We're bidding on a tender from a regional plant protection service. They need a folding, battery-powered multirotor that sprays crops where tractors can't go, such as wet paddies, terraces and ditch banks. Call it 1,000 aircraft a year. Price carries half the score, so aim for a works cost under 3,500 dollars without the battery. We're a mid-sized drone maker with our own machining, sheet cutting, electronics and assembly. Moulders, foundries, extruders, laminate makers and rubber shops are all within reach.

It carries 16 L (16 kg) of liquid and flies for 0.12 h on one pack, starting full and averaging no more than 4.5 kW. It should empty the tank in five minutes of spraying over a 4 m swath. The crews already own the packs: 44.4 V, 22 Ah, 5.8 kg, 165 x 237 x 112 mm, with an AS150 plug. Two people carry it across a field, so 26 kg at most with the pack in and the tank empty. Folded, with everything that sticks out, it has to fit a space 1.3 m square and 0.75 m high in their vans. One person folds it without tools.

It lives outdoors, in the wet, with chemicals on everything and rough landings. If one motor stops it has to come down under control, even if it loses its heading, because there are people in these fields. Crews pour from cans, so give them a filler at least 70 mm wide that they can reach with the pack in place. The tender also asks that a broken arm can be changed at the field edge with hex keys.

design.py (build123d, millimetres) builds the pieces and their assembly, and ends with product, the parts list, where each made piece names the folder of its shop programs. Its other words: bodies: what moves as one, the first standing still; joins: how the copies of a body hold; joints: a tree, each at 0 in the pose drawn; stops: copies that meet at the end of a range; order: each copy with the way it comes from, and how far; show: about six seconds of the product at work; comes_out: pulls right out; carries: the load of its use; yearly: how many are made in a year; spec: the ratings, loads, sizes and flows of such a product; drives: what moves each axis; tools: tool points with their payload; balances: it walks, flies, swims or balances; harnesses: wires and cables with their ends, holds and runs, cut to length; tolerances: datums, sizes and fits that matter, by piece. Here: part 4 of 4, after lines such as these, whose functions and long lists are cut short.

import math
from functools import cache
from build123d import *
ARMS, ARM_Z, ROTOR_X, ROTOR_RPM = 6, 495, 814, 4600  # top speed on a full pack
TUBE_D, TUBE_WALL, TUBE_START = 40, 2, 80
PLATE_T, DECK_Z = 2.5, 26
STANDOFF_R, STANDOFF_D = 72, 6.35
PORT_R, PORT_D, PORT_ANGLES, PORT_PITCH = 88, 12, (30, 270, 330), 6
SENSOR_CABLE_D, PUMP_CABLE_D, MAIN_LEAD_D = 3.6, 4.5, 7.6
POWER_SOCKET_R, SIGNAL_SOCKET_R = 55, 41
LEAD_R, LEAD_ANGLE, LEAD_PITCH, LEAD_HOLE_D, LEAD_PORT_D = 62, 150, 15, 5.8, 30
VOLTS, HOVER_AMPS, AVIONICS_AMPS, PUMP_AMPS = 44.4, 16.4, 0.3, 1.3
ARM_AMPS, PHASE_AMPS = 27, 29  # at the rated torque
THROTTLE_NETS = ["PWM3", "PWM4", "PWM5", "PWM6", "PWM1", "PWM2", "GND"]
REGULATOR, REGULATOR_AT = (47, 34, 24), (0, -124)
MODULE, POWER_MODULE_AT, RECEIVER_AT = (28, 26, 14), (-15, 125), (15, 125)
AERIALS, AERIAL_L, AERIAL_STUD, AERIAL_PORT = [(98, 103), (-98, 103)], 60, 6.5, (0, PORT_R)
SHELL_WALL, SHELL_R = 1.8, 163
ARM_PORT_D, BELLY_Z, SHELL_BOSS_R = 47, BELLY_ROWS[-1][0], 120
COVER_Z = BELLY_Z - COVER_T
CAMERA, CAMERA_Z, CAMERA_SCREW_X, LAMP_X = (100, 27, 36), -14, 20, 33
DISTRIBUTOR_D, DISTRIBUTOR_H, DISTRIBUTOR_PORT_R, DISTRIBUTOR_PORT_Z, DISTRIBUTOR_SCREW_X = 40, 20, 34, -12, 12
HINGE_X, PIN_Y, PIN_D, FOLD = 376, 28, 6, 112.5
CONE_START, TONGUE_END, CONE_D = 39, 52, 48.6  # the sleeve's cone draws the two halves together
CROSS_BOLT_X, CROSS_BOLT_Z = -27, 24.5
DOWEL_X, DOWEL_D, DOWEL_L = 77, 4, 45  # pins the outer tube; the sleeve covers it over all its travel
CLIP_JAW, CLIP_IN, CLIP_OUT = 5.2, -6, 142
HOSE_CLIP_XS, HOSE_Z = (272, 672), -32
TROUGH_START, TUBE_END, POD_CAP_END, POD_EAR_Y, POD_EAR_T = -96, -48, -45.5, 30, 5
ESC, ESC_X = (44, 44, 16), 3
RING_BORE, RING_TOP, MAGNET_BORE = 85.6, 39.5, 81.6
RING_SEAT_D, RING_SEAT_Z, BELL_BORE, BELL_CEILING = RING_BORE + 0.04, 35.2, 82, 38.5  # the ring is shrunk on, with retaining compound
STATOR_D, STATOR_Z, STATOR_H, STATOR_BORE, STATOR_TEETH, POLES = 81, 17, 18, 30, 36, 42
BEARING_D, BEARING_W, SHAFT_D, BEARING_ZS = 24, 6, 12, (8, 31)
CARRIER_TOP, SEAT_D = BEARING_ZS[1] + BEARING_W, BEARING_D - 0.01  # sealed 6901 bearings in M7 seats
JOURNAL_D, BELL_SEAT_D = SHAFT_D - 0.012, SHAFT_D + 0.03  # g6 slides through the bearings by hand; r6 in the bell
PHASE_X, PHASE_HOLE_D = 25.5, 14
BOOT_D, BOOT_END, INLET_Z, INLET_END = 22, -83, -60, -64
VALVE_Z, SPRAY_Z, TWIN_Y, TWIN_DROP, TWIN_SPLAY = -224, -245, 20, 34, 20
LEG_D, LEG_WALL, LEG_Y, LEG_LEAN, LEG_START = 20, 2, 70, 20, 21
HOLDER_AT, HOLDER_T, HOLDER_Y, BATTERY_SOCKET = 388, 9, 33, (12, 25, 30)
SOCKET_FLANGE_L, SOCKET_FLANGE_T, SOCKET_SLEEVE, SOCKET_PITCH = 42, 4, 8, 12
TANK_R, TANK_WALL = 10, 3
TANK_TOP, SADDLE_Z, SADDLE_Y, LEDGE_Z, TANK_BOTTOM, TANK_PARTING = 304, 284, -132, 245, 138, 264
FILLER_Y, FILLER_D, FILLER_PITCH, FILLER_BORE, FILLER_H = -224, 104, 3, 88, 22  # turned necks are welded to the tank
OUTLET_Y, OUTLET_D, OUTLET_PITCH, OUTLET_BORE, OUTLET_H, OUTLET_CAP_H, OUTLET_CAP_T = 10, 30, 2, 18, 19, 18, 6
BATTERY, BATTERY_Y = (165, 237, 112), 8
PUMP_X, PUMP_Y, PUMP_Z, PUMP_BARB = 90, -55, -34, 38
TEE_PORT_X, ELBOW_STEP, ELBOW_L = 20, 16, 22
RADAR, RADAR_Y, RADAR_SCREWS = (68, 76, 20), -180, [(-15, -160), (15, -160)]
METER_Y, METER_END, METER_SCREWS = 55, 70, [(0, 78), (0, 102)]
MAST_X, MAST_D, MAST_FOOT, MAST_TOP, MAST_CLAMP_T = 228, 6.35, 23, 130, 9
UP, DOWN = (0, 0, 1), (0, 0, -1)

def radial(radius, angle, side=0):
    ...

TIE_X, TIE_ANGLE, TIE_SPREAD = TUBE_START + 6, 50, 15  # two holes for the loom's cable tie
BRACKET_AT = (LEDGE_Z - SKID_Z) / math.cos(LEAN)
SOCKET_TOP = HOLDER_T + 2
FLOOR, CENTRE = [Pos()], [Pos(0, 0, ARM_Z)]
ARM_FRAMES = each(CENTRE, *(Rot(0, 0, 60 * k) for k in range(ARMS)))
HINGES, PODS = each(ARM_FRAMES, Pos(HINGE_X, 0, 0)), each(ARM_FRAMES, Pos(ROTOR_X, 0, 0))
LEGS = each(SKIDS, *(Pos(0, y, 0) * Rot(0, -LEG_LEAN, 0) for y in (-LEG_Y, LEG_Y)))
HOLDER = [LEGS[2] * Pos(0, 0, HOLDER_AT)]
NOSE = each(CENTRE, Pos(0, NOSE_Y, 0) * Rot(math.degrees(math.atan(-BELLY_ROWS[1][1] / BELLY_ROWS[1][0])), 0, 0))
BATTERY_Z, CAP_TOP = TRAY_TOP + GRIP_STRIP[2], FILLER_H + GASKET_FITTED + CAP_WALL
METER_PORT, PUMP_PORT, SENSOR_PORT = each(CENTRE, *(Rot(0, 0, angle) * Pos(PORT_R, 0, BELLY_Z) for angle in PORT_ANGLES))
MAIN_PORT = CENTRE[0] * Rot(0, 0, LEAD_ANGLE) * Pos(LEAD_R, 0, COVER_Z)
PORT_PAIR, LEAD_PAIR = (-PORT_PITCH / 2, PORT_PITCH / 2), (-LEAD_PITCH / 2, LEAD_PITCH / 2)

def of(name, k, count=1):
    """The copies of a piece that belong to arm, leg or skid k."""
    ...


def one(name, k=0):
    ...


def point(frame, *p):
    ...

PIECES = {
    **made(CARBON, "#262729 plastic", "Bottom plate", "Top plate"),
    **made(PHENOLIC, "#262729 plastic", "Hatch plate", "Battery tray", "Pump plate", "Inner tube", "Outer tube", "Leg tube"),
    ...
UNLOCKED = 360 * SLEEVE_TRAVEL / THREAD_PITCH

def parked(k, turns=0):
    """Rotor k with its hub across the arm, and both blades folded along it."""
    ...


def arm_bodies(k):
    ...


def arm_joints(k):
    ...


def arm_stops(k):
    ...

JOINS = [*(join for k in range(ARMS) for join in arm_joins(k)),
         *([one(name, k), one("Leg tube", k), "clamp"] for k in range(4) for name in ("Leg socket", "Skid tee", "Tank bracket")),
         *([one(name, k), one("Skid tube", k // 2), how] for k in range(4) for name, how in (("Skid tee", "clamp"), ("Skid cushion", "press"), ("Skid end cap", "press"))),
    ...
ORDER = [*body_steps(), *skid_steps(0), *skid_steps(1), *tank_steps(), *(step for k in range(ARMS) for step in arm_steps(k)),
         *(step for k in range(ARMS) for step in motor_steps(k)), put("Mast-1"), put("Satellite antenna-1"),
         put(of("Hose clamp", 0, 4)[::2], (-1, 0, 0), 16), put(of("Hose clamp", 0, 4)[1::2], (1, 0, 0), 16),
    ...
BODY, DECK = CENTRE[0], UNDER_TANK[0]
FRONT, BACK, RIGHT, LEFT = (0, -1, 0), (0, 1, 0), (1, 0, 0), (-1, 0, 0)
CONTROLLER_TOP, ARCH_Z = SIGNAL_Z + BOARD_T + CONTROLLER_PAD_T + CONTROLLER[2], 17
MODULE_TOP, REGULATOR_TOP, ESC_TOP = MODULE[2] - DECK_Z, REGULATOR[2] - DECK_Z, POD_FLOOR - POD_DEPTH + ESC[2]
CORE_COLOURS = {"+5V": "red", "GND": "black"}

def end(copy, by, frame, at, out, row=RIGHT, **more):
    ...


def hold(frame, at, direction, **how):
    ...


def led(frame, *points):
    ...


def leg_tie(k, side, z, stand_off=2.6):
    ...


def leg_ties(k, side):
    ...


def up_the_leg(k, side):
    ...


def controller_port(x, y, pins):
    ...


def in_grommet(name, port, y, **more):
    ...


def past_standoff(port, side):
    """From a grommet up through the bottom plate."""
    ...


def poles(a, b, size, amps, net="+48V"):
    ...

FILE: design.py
def signal_cable(name, unit, port, nets, amps, run, holds=None, after="Satellite antenna-1", jacket=True):
    """From a unit to a port of the flight controller."""
    spare = iter(("white", "yellow", "green", "blue", "orange", "violet"))
    cores = [[net, str(pin), str(pin), CORE_COLOURS.get(net) or next(spare), amps if net in CORE_COLOURS else 0.01] for pin, net in enumerate(nets, 1)]
    if jacket:
        conductors = {"cables": [{"kind": f"{len(nets)}x0.14 black cable", "d": SENSOR_CABLE_D, "from": "unit", "to": "port", "cores": cores}]}
    else:
        conductors = {"wires": [[net, f"unit.{a}", f"port.{b}", f"AWG26 {colour} silicone", current] for net, a, b, colour, current in cores]}
    return {"name": name, "after": after, "ends": {"unit": unit, "port": controller_port(*port, len(nets))}, "holds": holds or {}, "runs": [["unit", *run, "port"]], **conductors}


def hose(name, d, a, b, run, holds=None):
    return {"name": name, "after": "Satellite antenna-1", "ends": {"a": a, "b": b}, "holds": holds or {}, "runs": [["a", *run, "b"]],
            "cables": [{"kind": f"white PU hose {d}x{d - 2}", "d": d, "from": "a", "to": "b"}]}


def arm_harnesses(k):
    n, arm, pod, esc = k + 1, ARM_FRAMES[k], PODS[k], one("Speed controller", k)
    face, level = ESC_X - ESC[0] / 2, ESC_TOP - 3
    pins = {"1": (face, -2.5, level - 1), "2": (face, 2.5, level - 1), "3": (face, -0.7, level + 2.2), "4": (face, 0.7, level + 2.2)}
    loom = {"name": f"Arm loom {n}", "after": f"@pod {n}",
            "ends": {"power": {"board": "Power board-1", "ref": f"J{k + 2}", "keyed": "each loom reaches its own socket only"},
                     "throttle": {"board": "Signal board-1", "ref": f"J{k + 2}", "keyed": "each loom reaches its own socket only"},
                     "esc": end(esc, "lead", pod, (face, 0, level), LEFT, BACK, pins={pin: point(pod, *p) for pin, p in pins.items()})},
            "holds": {"root": hold(arm, (TIE_X, *radial(TUBE_D / 2 - TUBE_WALL - 5, TIE_ANGLE)), RIGHT, tie=one("Inner tube", k))},
            "runs": [["power", 43, "root"], ["throttle", 68, *led(arm, (SIGNAL_SOCKET_R + 2, 8, 5), (POWER_SOCKET_R + 10, 11, 8)), "root"],
                     {"via": ["root", 756, *led(arm, (230, -11, -5), (HINGE_X + CROSS_BOLT_X, 11, 0), (HINGE_X + CONE_START, 11, 0), (HINGE_X + DOWEL_X, 11, 0), (550, -11, 4), (650, 11, 2)),
                              point(pod, TUBE_END, 0, -12), "esc"], "cover": "braid"}],
            "wires": [*poles("power", "esc", "AWG12", ARM_AMPS), [f"PWM{n}", "throttle.1", "esc.3", "AWG26 white silicone", 0.01],
                      ["GND", "throttle.2", "esc.4", "AWG26 black silicone", 0.01]]}
    phases = {"name": f"Phase leads {n}", "after": f"@pod {n}",
              "ends": {"esc": end(esc, "solder", pod, (-12, 0, ESC_TOP + 2), (0, 0.94, 0.34), pitch=5.5),
                       "motor": end(one("Motor stator", k), "lead", pod, (PHASE_X, 0, STATOR_Z), DOWN, BACK, pitch=4.7)},
              "runs": [["esc", 95, *led(pod, (-8, 19, -6), (8, 27, -6), (23, 16, -6), (PHASE_X, 0, 6)), "motor"]],
              "wires": [[f"{phase}{n}", f"esc.{pin}", f"motor.{pin}", f"AWG12 {colour} silicone", PHASE_AMPS] for pin, phase, colour in ((1, "U", "blue"), (2, "V", "yellow"), (3, "W", "orange"))]}
    clips = {name: hold(arm, (x, 0, HOSE_Z), RIGHT, by=clip) for name, x, clip in zip(("inner", "outer"), HOSE_CLIP_XS, of("Hose clip", k, 2))}
    spray = hose(f"Nozzle hose {n}", 6, end("Distributor-1", "fitting", arm, (DISTRIBUTOR_PORT_R, 0, COVER_Z + DISTRIBUTOR_PORT_Z), RIGHT, BACK),
                 end(one("Inlet union", k), "fitting", pod, (INLET_END, 0, INLET_Z), LEFT, BACK),
                 [243, point(arm, SHELL_R, 0, BELLY_Z - 6), "inner", 407, point(arm, HINGE_X + 90, 0, -62), "outer", 86], clips)
    return [loom, phases, spray]


def pump_harnesses(i):
    side, pump, leg = (1, -1)[i], one("Pump", i), (0, 3)[i]
    out = (side, 0, 0)
    cable = {"name": f"Pump cable {i + 1}", "after": "Satellite antenna-1",
             "ends": {"pump": end(pump, "lead", DECK, (side * (PUMP_X + 21), PUMP_Y - 28, -27), out, BACK),
                      "supply": end("Pump regulator-1", "XT30", BODY, (side * 6, REGULATOR_AT[1] + REGULATOR[1] / 2, REGULATOR_TOP - 5), BACK, exit=DOWN, keyed="interchangeable")},
             "holds": {**leg_ties(leg, side), **in_grommet("Pump grommet", PUMP_PORT, side * PORT_PITCH / 2)},
             "runs": [{"via": ["pump", 166, [side * 168, -76, 112], [side * 208, -58, 148], *up_the_leg(leg, side), 195, [side * 105, -60, 414], [side * 30, -86, 422],
                               "grommet", 42, "supply"], "cover": "braid"}],
             "wires": poles("supply", "pump", "AWG20", 2.1, "+12V")}
    # Both pumps draw on their left: the right one from the middle, the left one round its outer side.
    inlet, outlet = (end(pump, "fitting", DECK, (side * PUMP_X + s * PUMP_BARB, PUMP_Y, PUMP_Z), (s, 0, 0), BACK) for s in (-1, 1))
    if side > 0:
        banjo = end("Outlet elbow-1", "fitting", DECK, (0, OUTLET_Y - ELBOW_L, PUMP_Z), FRONT)
        draws, delivers = [77], [252, *led(DECK, (166, -12, PUMP_Z), (105, METER_Y - 4, PUMP_Z))]
    else:
        banjo = end("Outlet elbow-1", "fitting", DECK, (-ELBOW_L, OUTLET_Y, PUMP_Z - ELBOW_STEP), LEFT, BACK)
        draws, delivers = [225, *led(DECK, (-120, 14, PUMP_Z - 10), (-166, -20, PUMP_Z - 4))], [265, *led(DECK, (-21, -24, PUMP_Z), (-51, 24, PUMP_Z))]
    suction = hose(f"Suction hose {i + 1}", 8, banjo, inlet, draws)
    pressure = hose(f"Pressure hose {i + 1}", 8, outlet, end("Flow meter-1", "fitting", DECK, (side * TEE_PORT_X, METER_Y, PUMP_Z), out, BACK), delivers)
    return [cable, suction, pressure]


def supply_lead(name, ref, unit, size, amps, run):
    """From one of the power board's two fused sockets."""
    return {"name": name, "after": "Flight controller-1", "ends": {"board": {"board": "Power board-1", "ref": ref, "keyed": "interchangeable"}, "unit": unit},
            "runs": [["board", *run, "unit"]], "wires": poles("board", "unit", size, amps, f"+48V_{ref}")}


def aerial_lead(i):
    (x, y), side = AERIALS[i], (1, -1)[i]
    socket = end("Receiver-1", "U.FL", BODY, (RECEIVER_AT[0] - 5 + 4 * side, RECEIVER_AT[1] - 10, MODULE_TOP), UP, exit=FRONT, keyed="interchangeable")
    return {"name": f"Aerial lead {i + 1}", "after": "Receiver-1", "ends": {"aerial": end(one("Aerial", i), "lead", BODY, (x, y, BELLY_Z + AERIAL_STUD), UP), "socket": socket},
            "runs": [["aerial", 150, *led(BODY, (side * 86, 97, -32), (side * 60, 88, -38), (side * 14, PORT_R, -40), (side * 2, PORT_R, -DECK_Z)), "socket"]],
            "cables": [{"kind": "coax", "d": 1.13, "from": "aerial", "to": "socket"}]}


def main_lead(name, net, colour, ref, side, length):
    """Soldered to the bare board on the bench; its contact passes the grommet and is then screwed into the socket's housing."""
    cup = end("Supply socket-1", "solder", HOLDER[0], (0, HOLDER_Y + side * SOCKET_PITCH / 2, SOCKET_TOP + SOCKET_SLEEVE), UP, BACK, after="@skid 2", fitted_in_place=True)
    return {"name": name, "after": "Power board-1", "ends": {"board": {"board": "Power board-1", "ref": ref, "out": DOWN}, "socket": cup},
            "holds": in_grommet("Lead grommet", MAIN_PORT, side * LEAD_PITCH / 2, after="@cover"),
            "runs": [["board", 12, "grommet", length, "socket"]], "wires": [[net, "board.1", "socket.1", f"16 mm2 {colour} silicone", TOTAL_AMPS]]}


TOTAL_AMPS = ARMS * HOVER_AMPS + AVIONICS_AMPS + PUMP_AMPS
BUS, SERIAL = ["+5V", "CAN_H", "CAN_L", "GND"], ["+5V", "RADAR_TX", "RADAR_RX", "GND"]
POWER_PORT = ["+5V", "+5V", "BATTERY_CAN_H", "BATTERY_CAN_L", "GND", "GND"]

HARNESSES = [
    *(harness for k in range(ARMS) for harness in arm_harnesses(k)), *pump_harnesses(0), *pump_harnesses(1),
    main_lead("Main lead plus", "+48V", "red", "J1", -1, 110), main_lead("Main lead minus", "GND", "black", "J10", 1, 102), aerial_lead(0), aerial_lead(1),
    {"name": "Battery lead", "after": "Battery-1",
     "ends": {"pack": end("Battery-1", "lead", FLOOR[0], (-BATTERY[0] / 2, LEG_Y - HOLDER_Y, BATTERY_Z + 22), LEFT, FRONT, pitch=8),
              "plug": end("Supply socket-1", "AS150", HOLDER[0], (0, HOLDER_Y, SOCKET_TOP - BATTERY_SOCKET[2]), DOWN, BACK, amps=150, mm2=16)},
     "runs": [["pack", 104, [-135, LEG_Y - HOLDER_Y, BATTERY_Z + 14], "plug"]], "wires": poles("pack", "plug", "16 mm2", TOTAL_AMPS)},
    supply_lead("Power module lead", "J8", end("Power module-1", "lead", BODY, (POWER_MODULE_AT[0] + 8, POWER_MODULE_AT[1] - 6, MODULE_TOP), UP), "AWG18", AVIONICS_AMPS,
                [95, point(BODY, -7, STANDOFF_R, 10)]),
    supply_lead("Regulator lead", "J9", end("Pump regulator-1", "lead", BODY, (6, REGULATOR_AT[1] + 8, REGULATOR_TOP), UP), "AWG18", PUMP_AMPS,
                [85, point(BODY, 7, -STANDOFF_R, 10)]),
    signal_cable("Throttle lead", {"board": "Signal board-1", "ref": "J1"}, (0, 21), THROTTLE_NETS, 0.06, [50, point(BODY, 0, 32, 11)], after="Flight controller-1", jacket=False),
    signal_cable("Controller supply", end("Power module-1", "lead", BODY, (POWER_MODULE_AT[0], POWER_MODULE_AT[1] + 6, MODULE_TOP), UP), (-11, 12), POWER_PORT, 1,
                 [152, *led(BODY, (-10, 100, ARCH_Z), (-10, 40, ARCH_Z))], after="Flight controller-1", jacket=False),
    signal_cable("Receiver lead", end("Receiver-1", "lead", BODY, (*RECEIVER_AT, MODULE_TOP), UP), (11, 12), ["+5V", "SBUS", "TELEMETRY", "VIDEO_OUT", "GND"], 0.4,
                 [146, *led(BODY, (10, 100, ARCH_Z), (10, 40, ARCH_Z))], after="Flight controller-1", jacket=False),
    signal_cable("Pump command", end("Pump regulator-1", "lead", BODY, (14, REGULATOR_AT[1] - 6, REGULATOR_TOP), UP), (8, -21), ["PUMP_PWM", "LEVEL", "GND"], 0.01,
                 [132, *led(BODY, (10, -105, ARCH_Z), (10, -45, ARCH_Z))], after="Flight controller-1", jacket=False),
    signal_cable("Camera lead", end("Camera-1", "lead", NOSE[0], (0, 0, CAMERA_Z), BACK, pitch=1.2), (-8, -21), ["+5V", "VIDEO_IN", "LAMP", "GND"], 0.6,
                 [175, *led(BODY, (-2, -152, -4), (-8, -132, 10), (-9, -45, ARCH_Z))], after="Flight controller-1", jacket=False),
    signal_cable("Antenna cable", end("Satellite antenna-1", "lead", BODY, (MAST_X - 12, -8, MAST_TOP), DOWN), (12, -3), BUS, 0.1,
                 [68, "mast", 270, *led(BODY, (MAST_X - 5, -26, 5), (195, -33, -45), (115, -38, -70)), "grommet", 150, *past_standoff(SENSOR_PORT, 1)],
                 {"mast": hold(BODY, (MAST_X, -MAST_D / 2 - 2, 66), UP, tie="Mast-1"), **in_grommet("Cable grommet", SENSOR_PORT, PORT_PAIR[1])}),
    signal_cable("Radar cable", end("Height radar-1", "lead", DECK, (0, RADAR_Y - RADAR[1] / 2, -RADAR[2] / 2), FRONT), (12, -12), SERIAL, 0.3,
                 [440, [30, -250, 124], [130, -222, 170], [182, -150, 250], [168, -92, 310], "leg", 145, [112, -78, 424], "grommet", 145, *past_standoff(SENSOR_PORT, -1)],
                 {"leg": leg_tie(0, -1, 360), **in_grommet("Cable grommet", SENSOR_PORT, PORT_PAIR[0])}),
    signal_cable("Flow meter cable", end("Flow meter-1", "lead", DECK, (14, METER_Y + 44, -14), RIGHT, BACK), (12, 4), ["+5V", "FLOW", "GND"], 0.02,
                 [265, [150, 92, 116], [208, 83, 142], *up_the_leg(1, 1), 135, [112, 78, 424], "grommet", 150, *past_standoff(METER_PORT, -1)],
                 {**leg_ties(1, 1), **in_grommet("Meter grommet", METER_PORT, PORT_PAIR[0])}),
    # The riser follows a leg, so that the battery slides out to the rear.
    hose("Riser hose", 8, end("Flow meter-1", "fitting", DECK, (0, METER_Y + METER_END, PUMP_Z), BACK),
         end("Distributor-1", "fitting", BODY, (0, DISTRIBUTOR_PORT_R, COVER_Z + DISTRIBUTOR_PORT_Z), BACK),
         [318, [-45, 162, 100], [-150, 125, 105], [-213, 88, 142], "low", 97, point(LEGS[2], 0, -20, BRACKET_AT - 15), "middle", 70, "high",
          275, [-132, 104, 400], [-98, 126, 424], [-38, 116, 426]],
         {name: leg_tie(2, -1, z, 4.4) for name, z in (("low", 185), ("middle", 280), ("high", 350))}),
]

FOLDED_BLADES = {name: angle for k in range(ARMS) for name, angle in parked(k)[1].items()}


def all_arms(joint, value):
    return {f"{joint} {k + 1}": value for k in range(ARMS)}


product = {
    "name": "Folding hexacopter agricultural spray drone, 16 L",
    "yearly": 1000,
    "pieces": PIECES,
    "bodies": {"frame": ["Bottom plate-1"], **{name: members for k in range(ARMS) for name, members in arm_bodies(k).items()},
               "filler cap": ["Filler cap-1", "Vent plug-1", "Breather valve-1", "Filler gasket-1"]},
    "joins": JOINS,
    "joints": [*(joint for k in range(ARMS) for joint in arm_joints(k)),
               {"name": "filler cap", "type": "screw", "on": "frame", "moves": "filler cap", "at": [0, FILLER_Y, TANK_TOP], "axis": UP, "pitch": FILLER_PITCH,
                "range": [0, 2160], "comes_out": True}],
    "stops": [stop for k in range(ARMS) for stop in arm_stops(k)],
    "drives": [{"joint": f"rotor {k + 1}", "by": [one("Motor stator", k), one("Rotor magnets", k)], "rated": 2.5, "peak": 5, "speed": ROTOR_RPM * 6} for k in range(ARMS)],
    "tools": [{"on": "Tank-1", "at": [0, 0, TANK_BOTTOM + TANK_WALL], "payload_kg": 16}],
    "balances": True,
    "carries": [{"on": ["Tank-1"], "newtons": 157}],
    "tolerances": {"Rotor bell": {"features": [{"at": [0, 0, RING_TOP], "d": SHAFT_D, "size": "H6"}, {"at": [RING_SEAT_D / 2, 0, CARRIER_TOP], "size": "js6"}]},
                   "Rotor ring": {"features": [{"at": [0, 0, STATOR_H], "d": RING_BORE, "size": "JS6"}]},
                   "Rotor shaft": {"features": [{"at": [BELL_SEAT_D / 2, 0, RING_TOP], "size": "js6"}, {"at": [JOURNAL_D / 2, 0, STATOR_Z], "size": "js6"}]},
                   "Stator carrier": {"features": [{"at": [0, 0, z + BEARING_W / 2], "d": SEAT_D, "size": "JS7"} for z in BEARING_ZS]}},
    "harnesses": HARNESSES,
    "order": ORDER,
    "show": [{"move": {name: angle for k in range(ARMS) for name, angle in parked(k, 4)[0].items()}, "seconds": 3.5, "steady": True},
             {"move": {**FOLDED_BLADES, **all_arms("lock", UNLOCKED)}, "seconds": 1},
             {"move": {**all_arms("fold", 100), **all_arms("clip", CLIP_OUT)}, "seconds": 1.2},
             {"move": {**all_arms("fold", 0), **all_arms("clip", 0)}, "seconds": 1},
             {"move": {**dict.fromkeys(FOLDED_BLADES, 0), **all_arms("lock", 0)}, "seconds": 0.8}],
    "spec": {"grams": 20900, "volts": VOLTS, "watts": 4500, "run_hours": 0.12, "rpm": ROTOR_RPM, "use": "outdoor, wet",
             "flows": [{"of": "water", "bar": 0.02, "in": [0, OUTLET_Y, TANK_BOTTOM], "out": point(DECK, 0, OUTLET_Y - ELBOW_L + 1, PUMP_Z), "bore": 5},
                       {"of": "water", "bar": 3, "in": point(PODS[1], INLET_END + 1, 0, INLET_Z), "out": point(PODS[1], 0, 0, SPRAY_Z - 18), "bore": 1.2}]},
}
